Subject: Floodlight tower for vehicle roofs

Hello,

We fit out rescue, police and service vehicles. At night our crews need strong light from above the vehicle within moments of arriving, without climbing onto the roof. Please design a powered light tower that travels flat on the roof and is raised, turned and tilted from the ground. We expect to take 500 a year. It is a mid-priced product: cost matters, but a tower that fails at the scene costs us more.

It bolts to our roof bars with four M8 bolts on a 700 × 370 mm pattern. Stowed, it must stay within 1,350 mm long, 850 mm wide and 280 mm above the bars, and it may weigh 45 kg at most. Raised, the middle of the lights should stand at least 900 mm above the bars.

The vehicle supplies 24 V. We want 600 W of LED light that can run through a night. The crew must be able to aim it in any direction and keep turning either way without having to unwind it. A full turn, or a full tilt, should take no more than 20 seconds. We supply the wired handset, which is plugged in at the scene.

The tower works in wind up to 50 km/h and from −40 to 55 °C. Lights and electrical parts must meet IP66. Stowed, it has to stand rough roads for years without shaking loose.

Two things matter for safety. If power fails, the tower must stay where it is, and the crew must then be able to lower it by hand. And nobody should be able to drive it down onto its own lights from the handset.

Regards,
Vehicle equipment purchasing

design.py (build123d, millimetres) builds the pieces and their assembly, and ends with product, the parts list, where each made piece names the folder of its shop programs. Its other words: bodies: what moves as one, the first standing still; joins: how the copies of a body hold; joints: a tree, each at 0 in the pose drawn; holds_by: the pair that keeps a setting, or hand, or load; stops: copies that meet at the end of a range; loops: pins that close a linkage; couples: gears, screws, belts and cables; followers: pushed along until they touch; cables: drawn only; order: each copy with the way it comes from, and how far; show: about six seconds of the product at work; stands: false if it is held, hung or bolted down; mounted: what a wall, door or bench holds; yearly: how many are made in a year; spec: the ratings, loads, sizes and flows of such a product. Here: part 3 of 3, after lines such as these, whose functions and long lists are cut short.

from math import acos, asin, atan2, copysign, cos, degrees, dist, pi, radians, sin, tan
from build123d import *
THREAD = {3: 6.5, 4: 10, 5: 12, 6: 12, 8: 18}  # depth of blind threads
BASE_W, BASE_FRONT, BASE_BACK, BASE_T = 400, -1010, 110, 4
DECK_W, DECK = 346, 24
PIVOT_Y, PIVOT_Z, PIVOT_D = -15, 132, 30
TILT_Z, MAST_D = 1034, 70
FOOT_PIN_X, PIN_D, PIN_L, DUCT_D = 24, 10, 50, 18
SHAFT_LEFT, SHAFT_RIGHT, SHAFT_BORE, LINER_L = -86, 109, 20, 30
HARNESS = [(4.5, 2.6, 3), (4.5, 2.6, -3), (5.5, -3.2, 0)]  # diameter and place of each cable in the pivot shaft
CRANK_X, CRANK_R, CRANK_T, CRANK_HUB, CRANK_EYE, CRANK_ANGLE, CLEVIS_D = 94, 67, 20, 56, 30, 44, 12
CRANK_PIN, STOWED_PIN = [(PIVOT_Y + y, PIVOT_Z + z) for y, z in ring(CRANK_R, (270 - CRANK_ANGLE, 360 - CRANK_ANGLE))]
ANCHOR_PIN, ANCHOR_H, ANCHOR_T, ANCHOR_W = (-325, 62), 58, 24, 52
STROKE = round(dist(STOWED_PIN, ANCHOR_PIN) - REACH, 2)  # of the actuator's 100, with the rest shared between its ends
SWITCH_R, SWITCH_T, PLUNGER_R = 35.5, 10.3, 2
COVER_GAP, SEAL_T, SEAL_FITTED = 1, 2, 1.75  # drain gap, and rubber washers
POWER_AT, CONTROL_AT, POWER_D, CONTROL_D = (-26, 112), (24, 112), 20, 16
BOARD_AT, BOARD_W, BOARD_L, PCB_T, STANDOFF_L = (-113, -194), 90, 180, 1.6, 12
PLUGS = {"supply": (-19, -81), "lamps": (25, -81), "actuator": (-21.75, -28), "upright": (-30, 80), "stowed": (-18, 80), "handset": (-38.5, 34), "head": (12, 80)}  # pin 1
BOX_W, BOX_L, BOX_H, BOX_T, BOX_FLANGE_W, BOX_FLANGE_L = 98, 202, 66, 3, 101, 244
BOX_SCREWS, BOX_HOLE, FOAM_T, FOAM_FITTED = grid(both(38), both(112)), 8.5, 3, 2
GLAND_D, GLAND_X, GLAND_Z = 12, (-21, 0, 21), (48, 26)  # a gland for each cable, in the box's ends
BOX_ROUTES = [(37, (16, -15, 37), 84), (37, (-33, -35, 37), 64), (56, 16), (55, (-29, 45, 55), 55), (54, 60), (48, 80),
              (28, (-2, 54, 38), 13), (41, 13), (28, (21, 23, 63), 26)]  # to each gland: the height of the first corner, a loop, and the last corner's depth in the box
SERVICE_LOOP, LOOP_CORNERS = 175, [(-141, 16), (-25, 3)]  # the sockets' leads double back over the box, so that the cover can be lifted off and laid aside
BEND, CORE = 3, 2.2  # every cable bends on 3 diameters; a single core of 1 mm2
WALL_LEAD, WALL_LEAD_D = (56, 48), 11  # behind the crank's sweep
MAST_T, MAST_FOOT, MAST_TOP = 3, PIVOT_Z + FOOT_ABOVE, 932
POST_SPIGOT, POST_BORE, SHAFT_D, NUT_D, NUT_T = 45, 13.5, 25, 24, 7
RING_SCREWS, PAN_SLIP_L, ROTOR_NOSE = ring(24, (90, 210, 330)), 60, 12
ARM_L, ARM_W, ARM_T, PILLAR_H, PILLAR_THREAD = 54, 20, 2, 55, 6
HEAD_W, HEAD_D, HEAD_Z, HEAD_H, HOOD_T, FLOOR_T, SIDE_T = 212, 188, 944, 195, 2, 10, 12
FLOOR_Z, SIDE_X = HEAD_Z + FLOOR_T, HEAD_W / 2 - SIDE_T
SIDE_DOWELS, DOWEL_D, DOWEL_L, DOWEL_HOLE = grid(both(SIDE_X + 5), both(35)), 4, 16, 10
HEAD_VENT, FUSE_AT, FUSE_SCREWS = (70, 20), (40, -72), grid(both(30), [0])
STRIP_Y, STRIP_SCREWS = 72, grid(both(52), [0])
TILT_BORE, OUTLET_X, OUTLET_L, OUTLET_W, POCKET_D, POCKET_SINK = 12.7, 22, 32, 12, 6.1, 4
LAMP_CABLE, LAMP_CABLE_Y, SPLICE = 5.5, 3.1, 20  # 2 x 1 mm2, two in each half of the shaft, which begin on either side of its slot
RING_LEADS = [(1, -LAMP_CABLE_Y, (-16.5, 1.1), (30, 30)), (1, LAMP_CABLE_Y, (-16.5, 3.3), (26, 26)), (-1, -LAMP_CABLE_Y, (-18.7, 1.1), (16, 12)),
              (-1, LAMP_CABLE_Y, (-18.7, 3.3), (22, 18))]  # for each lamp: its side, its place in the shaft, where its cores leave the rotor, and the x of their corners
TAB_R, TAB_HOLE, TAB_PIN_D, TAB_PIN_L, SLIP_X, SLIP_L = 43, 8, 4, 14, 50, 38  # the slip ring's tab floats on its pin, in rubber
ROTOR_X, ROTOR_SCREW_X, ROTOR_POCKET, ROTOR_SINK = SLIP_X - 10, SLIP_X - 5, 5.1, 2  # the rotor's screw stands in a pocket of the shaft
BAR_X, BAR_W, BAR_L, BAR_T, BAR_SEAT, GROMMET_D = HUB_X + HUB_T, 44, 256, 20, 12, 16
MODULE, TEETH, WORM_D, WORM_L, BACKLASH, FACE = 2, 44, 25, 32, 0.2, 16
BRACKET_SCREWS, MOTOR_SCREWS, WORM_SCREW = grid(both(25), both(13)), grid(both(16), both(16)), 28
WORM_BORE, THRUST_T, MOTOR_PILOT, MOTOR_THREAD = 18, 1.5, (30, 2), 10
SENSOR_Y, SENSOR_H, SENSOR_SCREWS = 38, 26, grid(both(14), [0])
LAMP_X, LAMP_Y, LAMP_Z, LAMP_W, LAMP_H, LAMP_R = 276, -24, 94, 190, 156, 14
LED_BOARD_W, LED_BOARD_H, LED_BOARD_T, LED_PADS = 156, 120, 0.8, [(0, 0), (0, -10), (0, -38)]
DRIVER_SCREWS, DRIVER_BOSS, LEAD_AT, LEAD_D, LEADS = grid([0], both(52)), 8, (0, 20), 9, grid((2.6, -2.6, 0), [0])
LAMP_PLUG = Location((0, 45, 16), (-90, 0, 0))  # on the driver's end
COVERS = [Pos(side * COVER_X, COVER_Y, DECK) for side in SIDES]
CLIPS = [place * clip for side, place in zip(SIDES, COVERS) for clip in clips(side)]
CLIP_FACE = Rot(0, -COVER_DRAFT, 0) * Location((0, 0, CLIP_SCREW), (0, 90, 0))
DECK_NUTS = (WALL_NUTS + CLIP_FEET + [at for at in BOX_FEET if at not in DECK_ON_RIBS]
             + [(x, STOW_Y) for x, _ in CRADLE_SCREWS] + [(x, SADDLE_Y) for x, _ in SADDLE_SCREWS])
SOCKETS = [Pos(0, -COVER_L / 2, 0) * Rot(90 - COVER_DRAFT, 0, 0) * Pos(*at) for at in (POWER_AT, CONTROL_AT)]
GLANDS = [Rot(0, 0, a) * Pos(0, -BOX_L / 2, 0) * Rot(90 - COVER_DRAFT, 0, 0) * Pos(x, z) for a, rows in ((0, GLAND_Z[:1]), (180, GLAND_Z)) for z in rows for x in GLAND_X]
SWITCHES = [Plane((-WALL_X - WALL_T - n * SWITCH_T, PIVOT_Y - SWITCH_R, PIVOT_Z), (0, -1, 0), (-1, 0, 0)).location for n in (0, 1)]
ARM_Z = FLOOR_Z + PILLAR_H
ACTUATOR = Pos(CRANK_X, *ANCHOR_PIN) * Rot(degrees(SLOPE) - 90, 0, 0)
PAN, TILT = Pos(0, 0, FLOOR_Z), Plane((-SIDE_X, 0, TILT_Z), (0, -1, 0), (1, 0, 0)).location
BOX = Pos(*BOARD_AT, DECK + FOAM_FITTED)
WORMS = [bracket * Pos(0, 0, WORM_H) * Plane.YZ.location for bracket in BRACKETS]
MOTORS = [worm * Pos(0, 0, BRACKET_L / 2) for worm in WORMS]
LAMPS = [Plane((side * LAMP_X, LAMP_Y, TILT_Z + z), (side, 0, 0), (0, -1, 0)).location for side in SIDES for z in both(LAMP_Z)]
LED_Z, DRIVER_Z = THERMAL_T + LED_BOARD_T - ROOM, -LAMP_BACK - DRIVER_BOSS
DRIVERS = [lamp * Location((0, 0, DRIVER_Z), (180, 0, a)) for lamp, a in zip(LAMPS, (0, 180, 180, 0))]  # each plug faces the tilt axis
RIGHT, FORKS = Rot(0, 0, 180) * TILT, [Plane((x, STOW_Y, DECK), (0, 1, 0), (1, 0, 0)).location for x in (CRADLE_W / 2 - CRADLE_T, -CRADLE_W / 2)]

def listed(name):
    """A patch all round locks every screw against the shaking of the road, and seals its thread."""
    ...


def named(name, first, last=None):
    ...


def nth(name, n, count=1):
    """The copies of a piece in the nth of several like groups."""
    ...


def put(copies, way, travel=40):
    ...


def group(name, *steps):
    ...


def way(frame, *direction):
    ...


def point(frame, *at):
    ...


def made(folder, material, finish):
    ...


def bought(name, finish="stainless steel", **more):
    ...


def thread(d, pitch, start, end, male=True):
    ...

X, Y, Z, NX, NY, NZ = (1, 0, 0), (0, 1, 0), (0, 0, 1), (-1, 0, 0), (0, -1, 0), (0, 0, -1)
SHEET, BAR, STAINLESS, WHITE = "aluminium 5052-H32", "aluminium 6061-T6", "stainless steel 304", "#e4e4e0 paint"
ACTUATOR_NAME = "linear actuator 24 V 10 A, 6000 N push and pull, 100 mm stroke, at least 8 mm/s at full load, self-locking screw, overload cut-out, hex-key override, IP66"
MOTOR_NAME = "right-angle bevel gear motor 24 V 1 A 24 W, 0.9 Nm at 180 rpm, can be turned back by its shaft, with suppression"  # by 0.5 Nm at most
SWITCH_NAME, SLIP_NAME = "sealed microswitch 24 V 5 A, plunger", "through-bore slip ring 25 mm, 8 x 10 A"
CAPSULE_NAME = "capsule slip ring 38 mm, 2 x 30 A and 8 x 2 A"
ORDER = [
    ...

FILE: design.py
    group("left cover", {"put": ["Left cover-1"]}, *[put(name + end, way(SOCKETS[0], *Z)) for name in ("Power socket", "Control socket") for end in (" seal-1", "-1")],
          *[put(name + " nut-1", way(SOCKETS[0], *NZ)) for name in ("Power socket", "Control socket")]),
    put("@left cover", Z, 180), put("Right cover-1", Z, 180),
    *[put(nth(name, n), way(clip * CLIP_FACE, *Z)) for n, clip in enumerate(CLIPS, 1) for name in ("Cover washer", "Cover screw")],
]

def cable(d, *route, colour="black"):
    """Straight legs, with corners of BEND diameters' radius; a body's name in the route carries the points that follow it."""
    stops = []
    for item in route:
        if isinstance(item, str):
            body = item
        else:
            stops.append((body, Vector(item)))
    ways = [(b - a).normalized() for (_, a), (_, b) in zip(stops, stops[1:])]
    backs = [0, *[BEND * d * tan(radians(a.get_angle(b)) / 2) for a, b in zip(ways, ways[1:])], 0]
    through = [[stops[k][0], [round(v, 2) for v in stops[k][1] + ahead * back], [round(v, 3) for v in ahead]]
               for n, ahead in enumerate(ways) for k, back in ((n, backs[n]), (n + 1, -backs[n + 1]))]
    return {"d": d, "finish": colour + " rubber", "through": through}

def plug(name, gland, dx=0, dy=0, height=7):
    """From the top of a plug on the control board out through a gland; slack inside lets the box be lifted off the plugs and fuses."""
    x, y, (rise, *corners, inside) = PLUGS[name][0] + dx, PLUGS[name][1] + dy, BOX_ROUTES[gland]
    return points(BOX, (x, y, STANDOFF_L + PCB_T - BASE_T - FOAM_FITTED + height), (x, y, rise), *corners) + points(BOX * GLANDS[gland], (0, 0, -inside), (0, 0, 42))


def points(frame, *corners):
    return [point(frame, *at) for at in corners]


def to_socket(gland, socket, x, depth):
    """From a gland back over the top of the box, and forward again to a socket in the cover."""
    return (points(BOX, *[(GLAND_X[gland], y, BOX_H + z) for y, z in LOOP_CORNERS])
            + points(COVERS[1] * SOCKETS[socket], (x, 0, -SERVICE_LOOP), (x, 0, SEAL_FITTED - depth)))


def up_the_mast(n, start, **more):
    """Through the hollow pivot shaft, the foot and the tube to the pan slip ring."""
    d, z, y = HARNESS[n]
    return cable(d, "frame", *start, (SHAFT_LEFT - (45, 45, 25)[n], PIVOT_Y + y, PIVOT_Z + z), "mast", (-z, PIVOT_Y + y, PIVOT_Z + z), (-z, PIVOT_Y + y, MAST_FOOT + 25),
                 (-z, y, MAST_FOOT + 90), (-z, y, MAST_TOP - POST_SPIGOT - PAN_SLIP_L), **more)


def from_strip(d, x, height, *route, **more):
    return cable(d, "head", (x, STRIP_Y, FLOOR_Z + 18), (x, STRIP_Y, height), *route, **more)


def down_the_tube(x, y, height):
    return (x, y, height), (x, y, MAST_TOP - POST_SPIGOT + ROTOR_NOSE)


def to_lamp(n, y):
    """From its splice in the hollow shaft, through the bar to the lamp's plug."""
    x, _, z = point(DRIVERS[n] * LAMP_PLUG, 0, 0, 11)
    side, back = copysign(1, x), point(DRIVERS[n] * LAMP_PLUG, 0, 0, 0)[1]
    return cable(LAMP_CABLE, "lamps", (OUTLET_X + side * SPLICE, y, TILT_Z), (side * (BAR_X + 30), y, TILT_Z), (side * (BAR_X + 30), back, z), (x - side * 7, back, z))


def ring_lead(side, y, start, corners, colour, pole):
    """A single core from the tilt slip ring's rotor, in through the shaft's slot to its crimp splice with a lamp's cable."""
    out, z = (start[0], pole * start[1]), pole * CORE / 2
    route = (ROTOR_X, *out), (corners[0], *out), (corners[1], y, z), (OUTLET_X + side * SPLICE, y, z)
    return cable(CORE, "lamps", *points(Pos(0, 0, TILT_Z), *route), colour=colour)


POLES = (("black", 1), ("red", -1))
CABLES = [
    *[cable(4.5, "frame", *plug("supply", n, 0, 3.6 - 3.6 * k, 15), *to_socket(n, 0, -4 * k, 24), colour=colour) for n, (colour, k) in enumerate(POLES)],
    cable(5, "frame", *plug("handset", 2, 0, -4), *to_socket(2, 1, 0, 16)),
    cable(6.5, "frame", *plug("actuator", 7, 2.5, 0, 10), (BOARD_AT[0], *WALL_LEAD), (128, *WALL_LEAD), (128, 20, DECK + 3.5), (128, -115, DECK + 3.5),
          "actuator", *points(ACTUATOR, (34, -51, 210), (0, -51, 200), (0, -51, 172))),
    *[cable(3, "frame", *plug(name, 3 + 3 * n, 1.25), *points(SWITCHES[n], (22, -4 - 10 * n, 30), (22, -4 - 10 * n, 5), (8, -4 - 10 * n, 5))) for n, name in enumerate(("upright", "stowed"))],
    *[up_the_mast(n, plug("lamps", 4 + n, 0, 3.6 - 3.6 * k, 15), colour=colour) for n, (colour, k) in enumerate(POLES)],
    up_the_mast(2, plug("head", 8, 8.75)),
    *[from_strip(3.7, 10 * k - 10, ARM_Z + 13, *down_the_tube(2 * k, 1.8, ARM_Z + 13), colour=colour) for colour, k in POLES],
    from_strip(4.5, -30, ARM_Z + 4, (-32, -32, ARM_Z + 4), (0, -32, ARM_Z + 14), *down_the_tube(0, -2.1, ARM_Z + 14)),
    from_strip(5, 30, TILT_Z + 75, *points(MOTORS[0], (0, 117, 18), (0, 90, 18))),
    from_strip(5, 22, TILT_Z + 92, *points(MOTORS[1], (-35, 78, 18), (-15.5, 78, 18))),
    from_strip(8, 40, TILT_Z + 20, *points(RIGHT * Pos(*FUSE_AT), (2, 40, 18), (2, 15, 18))),
    cable(8, "head", *points(RIGHT * Pos(*FUSE_AT), (18, 15, 18), (18, -FUSE_AT[1], 18), (33 - FUSE_AT[0], -FUSE_AT[1], 18))),
    from_strip(3, -10, FLOOR_Z + 29, (-34, 56, FLOOR_Z + 29), (-34, SENSOR_Y, FLOOR_Z + 12), (-3.5, SENSOR_Y, FLOOR_Z + 12)),
    from_strip(3, -38, TILT_Z - SENSOR_Y, *points(TILT, (-STRIP_Y, SENSOR_Y, 12), (-3.5, SENSOR_Y, 12))),
    *[to_lamp(n, y) for n, (_, y, *_) in enumerate(RING_LEADS)],
    *[ring_lead(*lead, *pole) for lead in RING_LEADS for pole in POLES],
    *[cable(CORE, "lamps", *points(lamp, (x, LEAD_AT[1], DRIVER_Z), (x, LEAD_AT[1], LED_Z + 7), (x, y + 6, LED_Z + 7), (x, y, LED_Z)), colour=colour)
      for lamp in LAMPS for colour, (x, _), (_, y) in zip(("red", "black", "white"), LEADS, LED_PADS)],
]


def counted(**counts):
    return [copy for name, n in counts.items() for copy in named(name.replace("_", " "), *(n if isinstance(n, tuple) else (1, n)))]


product = {
    "name": "Vehicle roof LED light tower",
    "yearly": 500,
    "pieces": {
        "Base": made("base", SHEET, "aluminium"),
        "Deck rib": made("deck_rib", BAR, "aluminium"),
        "Cradle floor": made("cradle_floor", SHEET, WHITE),
        "Cradle fork": made("cradle_fork", SHEET, WHITE),
        "Fork cushion": made("fork_cushion", "foam", "#e4e4e0 rubber"),  # microcellular polyurethane, which takes no set; 0.25 MPa at a quarter squeezed
        "Saddle": made("saddle", SHEET, WHITE),
        "Right wall": made("right_wall", SHEET, "#4a4a4c paint"),
        "Left wall": made("left_wall", SHEET, "#4a4a4c paint"),
        "Pivot housing": made("pivot_housing", BAR, "aluminium"),
        "Stop bar": made("stop_bar", BAR, "aluminium"),
        "Anchor": made("anchor", BAR, "aluminium"),
        "Mast foot": made("mast_foot", BAR, "aluminium"),
        "Pivot shaft": made("pivot_shaft", "stainless steel 420", "stainless steel"),
        "Crank": made("crank", "structural steel S355", "zinc steel"),
        "Fold cam": made("fold_cam", BAR, "aluminium"),
        "Control board": made("control_board", "FR4", "green plastic"),
        "Cover clip": made("cover_clip", STAINLESS, "stainless steel"),
        "Right cover": made("right_cover", "ASA", "#f2f2f8 plastic"),
        "Left cover": made("left_cover", "ASA", "#f2f2f8 plastic"),
        "Mast tube": made("mast_tube", BAR, "aluminium"),
        "Pan post": made("pan_post", "steel C45", "zinc steel"),
        "Pan housing": made("pan_housing", BAR, "aluminium"),
        "Bearing spacer": made("bearing_spacer", BAR, "aluminium"),
        "Drive tube": made("drive_tube", STAINLESS, "stainless steel"),
        "Drive arm": made("drive_arm", STAINLESS, "stainless steel"),
        "Head floor": made("head_floor", BAR, WHITE),  # side plates and pan housing are bedded on it in non-setting flange sealant, all round their screws and dowels
        "Right side": made("right_side", BAR, WHITE),
        "Left side": made("left_side", BAR, WHITE),
        "Hood": made("hood", SHEET, WHITE),
        "Lid": made("lid", SHEET, WHITE),
        "Worm wheel": made("worm_wheel", "phosphor bronze", "bronze"),  # greased; helical teeth without a throat
        "Worm": made("worm", "steel C45", "nickel"),
        "Worm bracket": made("worm_bracket", BAR, "aluminium"),
        "Tilt bush": made("tilt_bush", "phosphor bronze", "bronze"),
        "Tilt shaft": made("tilt_shaft", STAINLESS, "stainless steel"),
        "Hub": made("hub", STAINLESS, "stainless steel"),
        "Lamp bar": made("lamp_bar", BAR, WHITE),
        "Lamp housing": made("lamp_housing", "aluminium A380", WHITE),
        "Bezel": made("bezel", "aluminium A380", WHITE),
        "LED board": made("led_board", "FR4", "white plastic"),
        "Reflector": made("reflector", "PC", "#d4d6dc paint"),
        "Lens": made("lens", "PC", "clear"),
        "Gasket": made("gasket", "silicone", "black rubber"),
        "Thermal pad": made("thermal_pad", "silicone", "grey rubber"),  # ceramic-filled, 3 W/mK
        "Board box": made("board_box", "ASA", "grey plastic"),
        "Box gasket": made("box_gasket", "foam", "dark grey rubber"),
        **{listed(name): bought(size) for name, size in {
            "Deck nut": "CLINCH M6", "Standoff": "STANDOFF M3x12", "Rest screw": "ISO7380 M6x20", "Deck screw": "ISO7380 M6x16",
            "Rib screw": "ISO7380 M6x20", "Box screw": "ISO7380 M6x20", "Wheel screw": "ISO4026 M5x8", "Housing screw": "ISO7380 M5x16",
            "Frame screw": "ISO7380 M8x20", "Cam screw": "ISO4762 M3x20", "Set screw": "ISO4026 M6x16", "Switch screw": "ISO4762 M3x25", "Pin clip": "DIN6799 9",
            "Board screw": "ISO4762 M3x8", "Cover screw": "ISO7380 M4x10", "Power socket nut": "ISO4035 M20x1.5",
            "Control socket nut": "ISO4035 M16x1", "Mast screw": "ISO7380 M6x12", "Slip ring screw": "ISO4762 M4x12",
            "Pan screw": "ISO7380 M5x16", "Bracket screw": "ISO7380 M5x12",
            "Worm screw": "ISO4026 M5x6", "Rotor screw": "ISO4026 M5x8", "Motor screw": "ISO7380 M4x16", "Sensor screw": "ISO4762 M3x10", "Strip screw": "ISO4762 M3x12", "Side screw": "ISO7380 M5x20",
            "Arm screw": "ISO7380 M4x10", "Hood screw": "ISO7380 M4x10", "Hub screw": "ISO7380 M5x30", "Lamp screw": "ISO4762 M6x30",
            "Reflector screw": "ISO4762 M3x20", "Bezel screw": "ISO4762 M3x12", "Driver screw": "ISO4762 M3x8"}.items()},
        **{f"Bearing {name} ring": bought("BEARING 6005") for name in ("inner", "outer")},  # 2RS, clearance C4 for the aluminium seat in frost
        "Pan seal": bought("ORING 50x2.5", "black rubber", material="rubber NBR"),  # low-temperature compound
        "Mast seal": bought("ORING 58x3", "black rubber", material="rubber NBR"),  # low-temperature compound
        "Shaft seal": bought("ORING 25x2", "black rubber", material="rubber NBR"),  # low-temperature compound
        "Pivot bush": bought("flanged plain bush ISO 3547 30 x 34 x 16, PTFE-lined", "bronze", material="phosphor bronze"),
        "Worm bush": bought("flanged plain bush ISO 3547 10 x 12 x 7, PTFE-lined", "bronze", material="phosphor bronze"),
        "Thrust washer": bought("thrust washer 8 x 18 x 1.5, oil-filled", "bronze", material="sintered bronze"),
        **{name: bought(f"coiled spring pin ISO 8748 {d} x {length}", material="stainless spring steel 301")
           for name, d, length in (("Cross pin", PIN_D, PIN_L), ("Tab pin", TAB_PIN_D, TAB_PIN_L), ("Side dowel", DOWEL_D, DOWEL_L))},
        "Arm pillar": bought("hexagon pillar M4 x 55, male and female", material=STAINLESS,
                             threads=[thread(4, 0.7, (0, 0, 0), (0, 0, -PILLAR_THREAD)), thread(4, 0.7, (0, 0, PILLAR_H), (0, 0, PILLAR_H - THREAD[4]), False)]),
        "Clevis pin": bought("clevis pin 12 x 43.5 with groove, hardened and ground", material="stainless steel 420"),
        "Key": bought("parallel key DIN 6885 A 8 x 7 x 22", "steel", material="steel C45"),
        "Circlip": bought("circlip DIN 471 25 x 1.2", "blackened steel", material="spring steel", flexible=True),
        "Lid nut": bought("blind self-clinching nut M4", material=STAINLESS, threads=[thread(4, 0.7, (0, 0, -0.9), (0, 0, 8), False)]),
        "Shaft nut": bought("self-locking shaft nut M24 x 1.5", "zinc steel", material="steel C45", threads=[thread(NUT_D, 1.5, (0, 0, 0), (0, 0, NUT_T), False)]),  # clamps wheel, inner rings and spacer
        "Actuator": bought(ACTUATOR_NAME, "dark grey paint", grams=2400),
        "Actuator rod": bought(ACTUATOR_NAME, grams=500),
        "Gear motor": bought(MOTOR_NAME, "zinc steel", grams=400, threads=[thread(4, 0.7, (*at, 0), (*at, MOTOR_THREAD), False) for at in MOTOR_SCREWS]),
        "Motor shaft": bought(MOTOR_NAME, "steel", grams=15),
        "Limit switch": bought(SWITCH_NAME, "black plastic", grams=8),
        "Switch plunger": bought(SWITCH_NAME, "red plastic", grams=1),
        "Park sensor": bought("slotted photoelectric sensor 24 V, 5 mm slot, beam 5 mm below its tip, PNP, on when lit", "black plastic", grams=10),
        "Terminal strip": bought("terminal strip, 10 ways, 30 A", "black plastic", grams=70),
        "Fuse block": bought("fuse block with return bar, 30 A, and four blade fuses 10 A, one for each lamp", "black plastic", grams=50),
        "Pan slip ring": bought(CAPSULE_NAME, "black plastic", grams=150),
        "Pan ring rotor": bought(CAPSULE_NAME, "black plastic", grams=30),
        "Tilt slip ring": bought(SLIP_NAME, "black plastic", grams=220),
        "Slip ring rotor": bought(SLIP_NAME, "aluminium", grams=80, threads=[thread(5, 0.8, (0, SHAFT_D / 2, -5), (0, 20, -5), False)]),
        "Power socket": bought("panel power socket 2-pole 24 V 35 A, IP67, with cap", "#1f4f9f plastic", grams=30, threads=[thread(POWER_D, 1.5, (0, 0, 0), (0, 0, -24))]),
        "Control socket": bought("panel socket M16, 4-pole, IP67 mated or not, for the handset", "nickel", grams=15, threads=[thread(CONTROL_D, 1, (0, 0, 0), (0, 0, -16))]),
        "LED driver": bought("potted LED driver 24 V to 20 V 6 A, 150 W, IP67, fused, with thermistor input for thermal fold-back", "aluminium", grams=220),
        "Lamp plug": bought("sealed angle plug 2-pole 24 V 13 A, IP67", "black plastic", grams=10),
        "Window": bought("toughened glass 170 x 134 x 4", "clear", material="glass"),
        **{name: bought(f"self-adhesive EPDM foam tape {size}", "dark grey rubber", material="foam") for name, size in (("Hood seal", "10 x 4"), ("Lid seal", "10 x 4"), ("Floor seal", "6 x 6"))},
        **{name: bought(f"EPDM sealing washer {size} x 2", "black rubber", material="rubber EPDM")
           for name, size in (("Cover washer", "4.3 x 9"), ("Gland washer", "12 x 15"), ("Power socket seal", "20 x 28"), ("Control socket seal", "16 x 21"))},
        "Box spacer": bought("flanged spacer sleeve 6.4 x 8 x 5", material=STAINLESS),
        "Membrane vent": bought("self-adhesive membrane vent 10 mm with polyester carrier, IP67", "white plastic", material="PET"),  # the carrier bears the adhesive and an ePTFE skin
        "Saddle lining": bought("self-adhesive microcellular polyurethane strip 20 x 6", "#e4e4e0 rubber", material="foam"),  # likewise 0.25 MPa; with the cushions it holds the head down to about 2 g
        **{name: bought(size, "black rubber", material="rubber EPDM") for name, size in (
            ("Cable bush", "rubber cable sleeve, oval, for a slot 32 x 12"), ("Duct liner", "rubber tube 18 x 15, 30 long"), ("Tube bush", "rubber cable sleeve 10 x 9, with collar"), ("Stop buffer", "rubber tube 30 x 20, 70 long"),
            ("Shaft grommet", "sealing grommet 20 mm, for three cables"), ("Wall grommet", "cable grommet 11 mm"), ("Tab grommet", "mounting grommet 8 mm, for a pin of 4"), ("Hole plug", "ribbed sealing plug 8 mm"))},
        "Cable gland": bought("GLAND M12", "black plastic", material="PA6"),  # IP68
        "Gland nut": bought("gland lock nut M12 x 1.5", "nickel", material="brass C360", threads=[thread(GLAND_D, 1.5, (0, 0, 0), (0, 0, 3), False)]),
        "Bar grommet": bought("sealing grommet 16 mm, for two cables of 5.5", "black rubber", material="rubber EPDM"),
        "Lead grommet": bought("sealing grommet 9 mm, for three leads of 2.2", "black rubber", material="silicone"),
    },

    "bodies": {
        "frame": ["Base-1"],
        "mast": counted(Mast_foot=1, Pivot_shaft=1, Crank=1, Cross_pin=2, Fold_cam=2, Cam_screw=2, Shaft_grommet=1, Mast_tube=1, Mast_screw=6, Pan_post=1, Pan_slip_ring=1,
                        Slip_ring_screw=3, Bearing_inner_ring=2, Bearing_spacer=1, Shaft_nut=1, Pan_seal=1, Mast_seal=1, Duct_liner=1, Key=1, Worm_wheel=1, Wheel_screw=1),
        "actuator": ["Actuator-1", "Clevis pin-1", "Pin clip-1"],
        "rod": ["Actuator rod-1", "Clevis pin-2", "Pin clip-2"],
        "head": counted(Bearing_outer_ring=2, Pan_housing=1, Head_floor=1, Pan_screw=4, Worm_bracket=2, Bracket_screw=8, Worm_bush=2, Thrust_washer=2, Gear_motor=2, Motor_screw=8,
                        Park_sensor=2, Sensor_screw=4, Terminal_strip=1, Fuse_block=1, Strip_screw=4, Right_side=1, Left_side=1, Side_screw=6, Side_dowel=4, Tilt_bush=2, Shaft_seal=2,
                        Pan_ring_rotor=1, Drive_tube=1, Drive_arm=1, Tube_bush=1, Arm_pillar=1, Arm_screw=1, Membrane_vent=(6,),
                        Tilt_slip_ring=1, Tab_pin=1, Tab_grommet=1, Hood_seal=2, Hood=1, Lid=1, Lid_seal=1, Floor_seal=2, Lid_nut=2, Hole_plug=2, Hood_screw=6),
        "lamps": counted(Tilt_shaft=1, Cable_bush=1, Key=(2,), Worm_wheel=(2,), Wheel_screw=(2,), Circlip=2, Slip_ring_rotor=1, Rotor_screw=1, Hub=2, Set_screw=2, Lamp_bar=2, Hub_screw=8,
                         Shaft_seal=(3, 4), Bar_grommet=2, Lamp_screw=8, Lamp_housing=4, Lead_grommet=4, Membrane_vent=4, Thermal_pad=4, LED_board=4, Reflector=4, Reflector_screw=16, Lens=48, Gasket=8, Window=4,
                         Bezel=4, Bezel_screw=32, LED_driver=4, Lamp_plug=4, Driver_screw=8),
        "pan worm": counted(Worm=1, Worm_screw=1, Motor_shaft=1),
        "tilt worm": counted(Worm=(2,), Worm_screw=(2,), Motor_shaft=(2,)),
        "upright plunger": ["Switch plunger-1"],
        "stowed plunger": ["Switch plunger-2"],
    },
    "joins": [
        *[[copy, "Base-1", "press"] for copy in counted(Deck_nut=len(DECK_NUTS), Standoff=6)],  # clinched: the sheet flows into an undercut
        *[[copy, "Lid-1", "press"] for copy in counted(Lid_nut=2)],  # clinched likewise
        *[[f"Cradle fork-{n}", "Cradle floor-1", "weld"] for n in (1, 2)],  # TIG
        ["Drive arm-1", "Drive tube-1", "weld"],  # TIG
        ["Mast tube-1", "Mast foot-1", "glue"],  # toughened epoxy fills the whole spigot, so the joint cannot rock
        *[[f"Fork cushion-{n}", f"Cradle fork-{n}", "glue"] for n in (1, 2)], ["Saddle lining-1", "Saddle-1", "glue"],
        *[[f"Cross pin-{n}", seat, "press"] for n, hub in ((1, "Mast foot-1"), (2, "Crank-1")) for seat in (hub, "Pivot shaft-1")],  # 0.5 oversize when free
        *[[f"{a}-{n}", f"{b}-{n}", "press"] for n in (1, 2) for a, b in (("Pivot bush", "Pivot housing"), ("Worm bush", "Worm bracket"))],
        *[[copy, "Pan housing-1", "press"] for copy in counted(Bearing_outer_ring=2)],  # the inner rings slide on the post
        *[[copy, seat, "press"] for n, side in enumerate(("Right side-1", "Left side-1"), 1) for copy in nth("Side dowel", n, 2) for seat in (side, "Head floor-1")], ["Tab pin-1", "Right side-1", "press"],
        ["Tab grommet-1", "Tab pin-1", "press"], ["Tab grommet-1", "Tilt slip ring-1", "press"],
        *[[f"Lamp plug-{n}", f"LED driver-{n}", "press"] for n in (1, 2, 3, 4)],  # held by its seal and a latch
        *[[copy, "Pivot shaft-1", "clamp"] for copy in counted(Fold_cam=2)],
        ["Stop buffer-1", "Stop bar-1", "press"], ["Duct liner-1", "Mast foot-1", "press"], ["Tube bush-1", "Drive tube-1", "press"],
        ["Tilt bush-1", "Right side-1", "press"], ["Tilt bush-2", "Left side-1", "press"],  # the tilt bushes are knurled
        *[[f"{a} grommet-{n}", f"{b}-{n}", "press"] for a, b, count in (("Bar", "Lamp bar", 2), ("Lead", "Lamp housing", 4), ("Shaft", "Pivot shaft", 1)) for n in range(1, count + 1)],
        ["Hole plug-1", "Left side-1", "press"], ["Hole plug-2", "Lid-1", "press"],
        ["Cable bush-1", "Tilt shaft-1", "press"], ["Wall grommet-1", "Right wall-1", "press"], ["Wall grommet-2", "Left wall-1", "press"],  # the grommets also have a lip or ribs behind their hole
        ["Hood seal-1", "Right side-1", "glue"], ["Hood seal-2", "Left side-1", "glue"], *[[copy, "Head floor-1", "glue"] for copy in counted(Floor_seal=2)], ["Lid seal-1", "Hood-1", "glue"],
        *[[f"Thermal pad-{n}", f"{name}-{n}", "glue"] for n in (1, 2, 3, 4) for name in ("Lamp housing", "LED board")],  # adhesive on both faces
        *[[f"Membrane vent-{n}", seat, "glue"] for n, seat in enumerate(counted(Lamp_housing=4, Board_box=1, Head_floor=1), 1)],
    ],

    "joints": [
        {"name": "fold", "type": "hinge", "on": "frame", "moves": "mast", "at": [0, PIVOT_Y, PIVOT_Z], "axis": X, "range": [0, 90], "holds_by": ["Actuator-1", "Actuator rod-1"]},  # the lowering relay closes only while both park sensors are on
        {"name": "swing", "type": "hinge", "on": "frame", "moves": "actuator", "at": [CRANK_X, *ANCHOR_PIN], "axis": X},  # the crank rocks it 4 degrees, and it has no stop of its own
        {"name": "stroke", "type": "slide", "on": "actuator", "moves": "rod", "at": [CRANK_X, *ANCHOR_PIN], "axis": way(ACTUATOR, *Z), "range": [0, STROKE]},
        {"name": "pan motor", "type": "hinge", "on": "head", "moves": "pan worm", "at": point(WORMS[0], 0, 0, 0), "axis": X},
        {"name": "tilt motor", "type": "hinge", "on": "head", "moves": "tilt worm", "at": point(WORMS[1], 0, 0, 0), "axis": NY},
        {"name": "pan", "type": "hinge", "on": "mast", "moves": "head", "at": [0, 0, HEAD_Z], "axis": Z, "holds_by": ["Worm-1", "Worm wheel-1"]},
        {"name": "tilt", "type": "hinge", "on": "head", "moves": "lamps", "at": [0, 0, TILT_Z], "axis": X, "holds_by": ["Worm-2", "Worm wheel-2"]},
        {"name": "upright switch", "type": "slide", "on": "frame", "moves": "upright plunger", "at": point(SWITCHES[0], 0, 0, SWITCH_T / 2), "axis": NY, "range": [-1.4, 1]},
        {"name": "stowed switch", "type": "slide", "on": "frame", "moves": "stowed plunger", "at": point(SWITCHES[1], 0, 0, SWITCH_T / 2), "axis": NY, "range": [-0.2, 2.2]},
    ],
    "stops": [{"joint": "fold", "at": 0, "between": ["Mast foot-1", "Stop buffer-1"]}, {"joint": "fold", "at": 90, "between": ["Mast tube-1", "Saddle lining-1"]}],
    "loops": [{"between": ["rod", "mast"], "at": [CRANK_X, *CRANK_PIN], "axis": X}],
    "couples": [{"follows": "pan", "drive": "pan motor", "ratio": 1 / TEETH, "between": ["Worm wheel-1", "Worm-1"]},
                {"follows": "tilt", "drive": "tilt motor", "ratio": -1 / TEETH, "between": ["Worm wheel-2", "Worm-2"]}],
    "followers": [{"joint": "upright switch", "between": ["Switch plunger-1", "Fold cam-1"], "toward": -1},
                  {"joint": "stowed switch", "between": ["Switch plunger-2", "Fold cam-2"], "toward": -1}],
    "cables": CABLES,  # most have several cores
    "order": ORDER,
    "show": [{"light": True, "seconds": 0.5}, {"move": {"pan motor": 60 * TEETH, "tilt motor": -35 * TEETH}, "seconds": 1.5},
             {"move": {"pan motor": 0, "tilt motor": 0}, "seconds": 1}, {"light": False, "seconds": 0.3},
             {"move": {"fold": 90}, "seconds": 1.5}, {"move": {"fold": 0}, "seconds": 1.5}],
    "mounted": ["Base-1"],
    "stands": False,
    "spec": {"volts": 24, "watts": 600,
             "ip": 66,  # lamps, head, actuator and board box; the covers only shed rain
             "size": [2 * LAMP_X + LAMP_W, BASE_BACK - BASE_FRONT, TILT_Z + LAMP_Z + LAMP_H / 2], "grams": 40000,
             "use": "vehicle, outdoor", "celsius": [-40, 55], "mates": [["Base-1", "holes 700 x 370"]],
             "loads": [{"on": "Hood-1", "newtons": 40, "way": Y, "at": [0, -HEAD_D / 2, TILT_Z]},
                       {"on": "Left side-1", "newtons": 135, "way": X, "at": [-HEAD_W / 2, 50, TILT_Z]}],  # wind of 50 km/h, and a side gust of 30 m/s
             "work": [{"drive": "stroke", "by": "motor", "out": "fold", "travel": 90, "newtons": 220000, "rated": 6000},
                      *[{"drive": f"{axis} motor", "by": "motor", "out": axis, "travel": 360 / TEETH, "newtons": 8000, "rated": 900} for axis in ("pan", "tilt")]]},
}
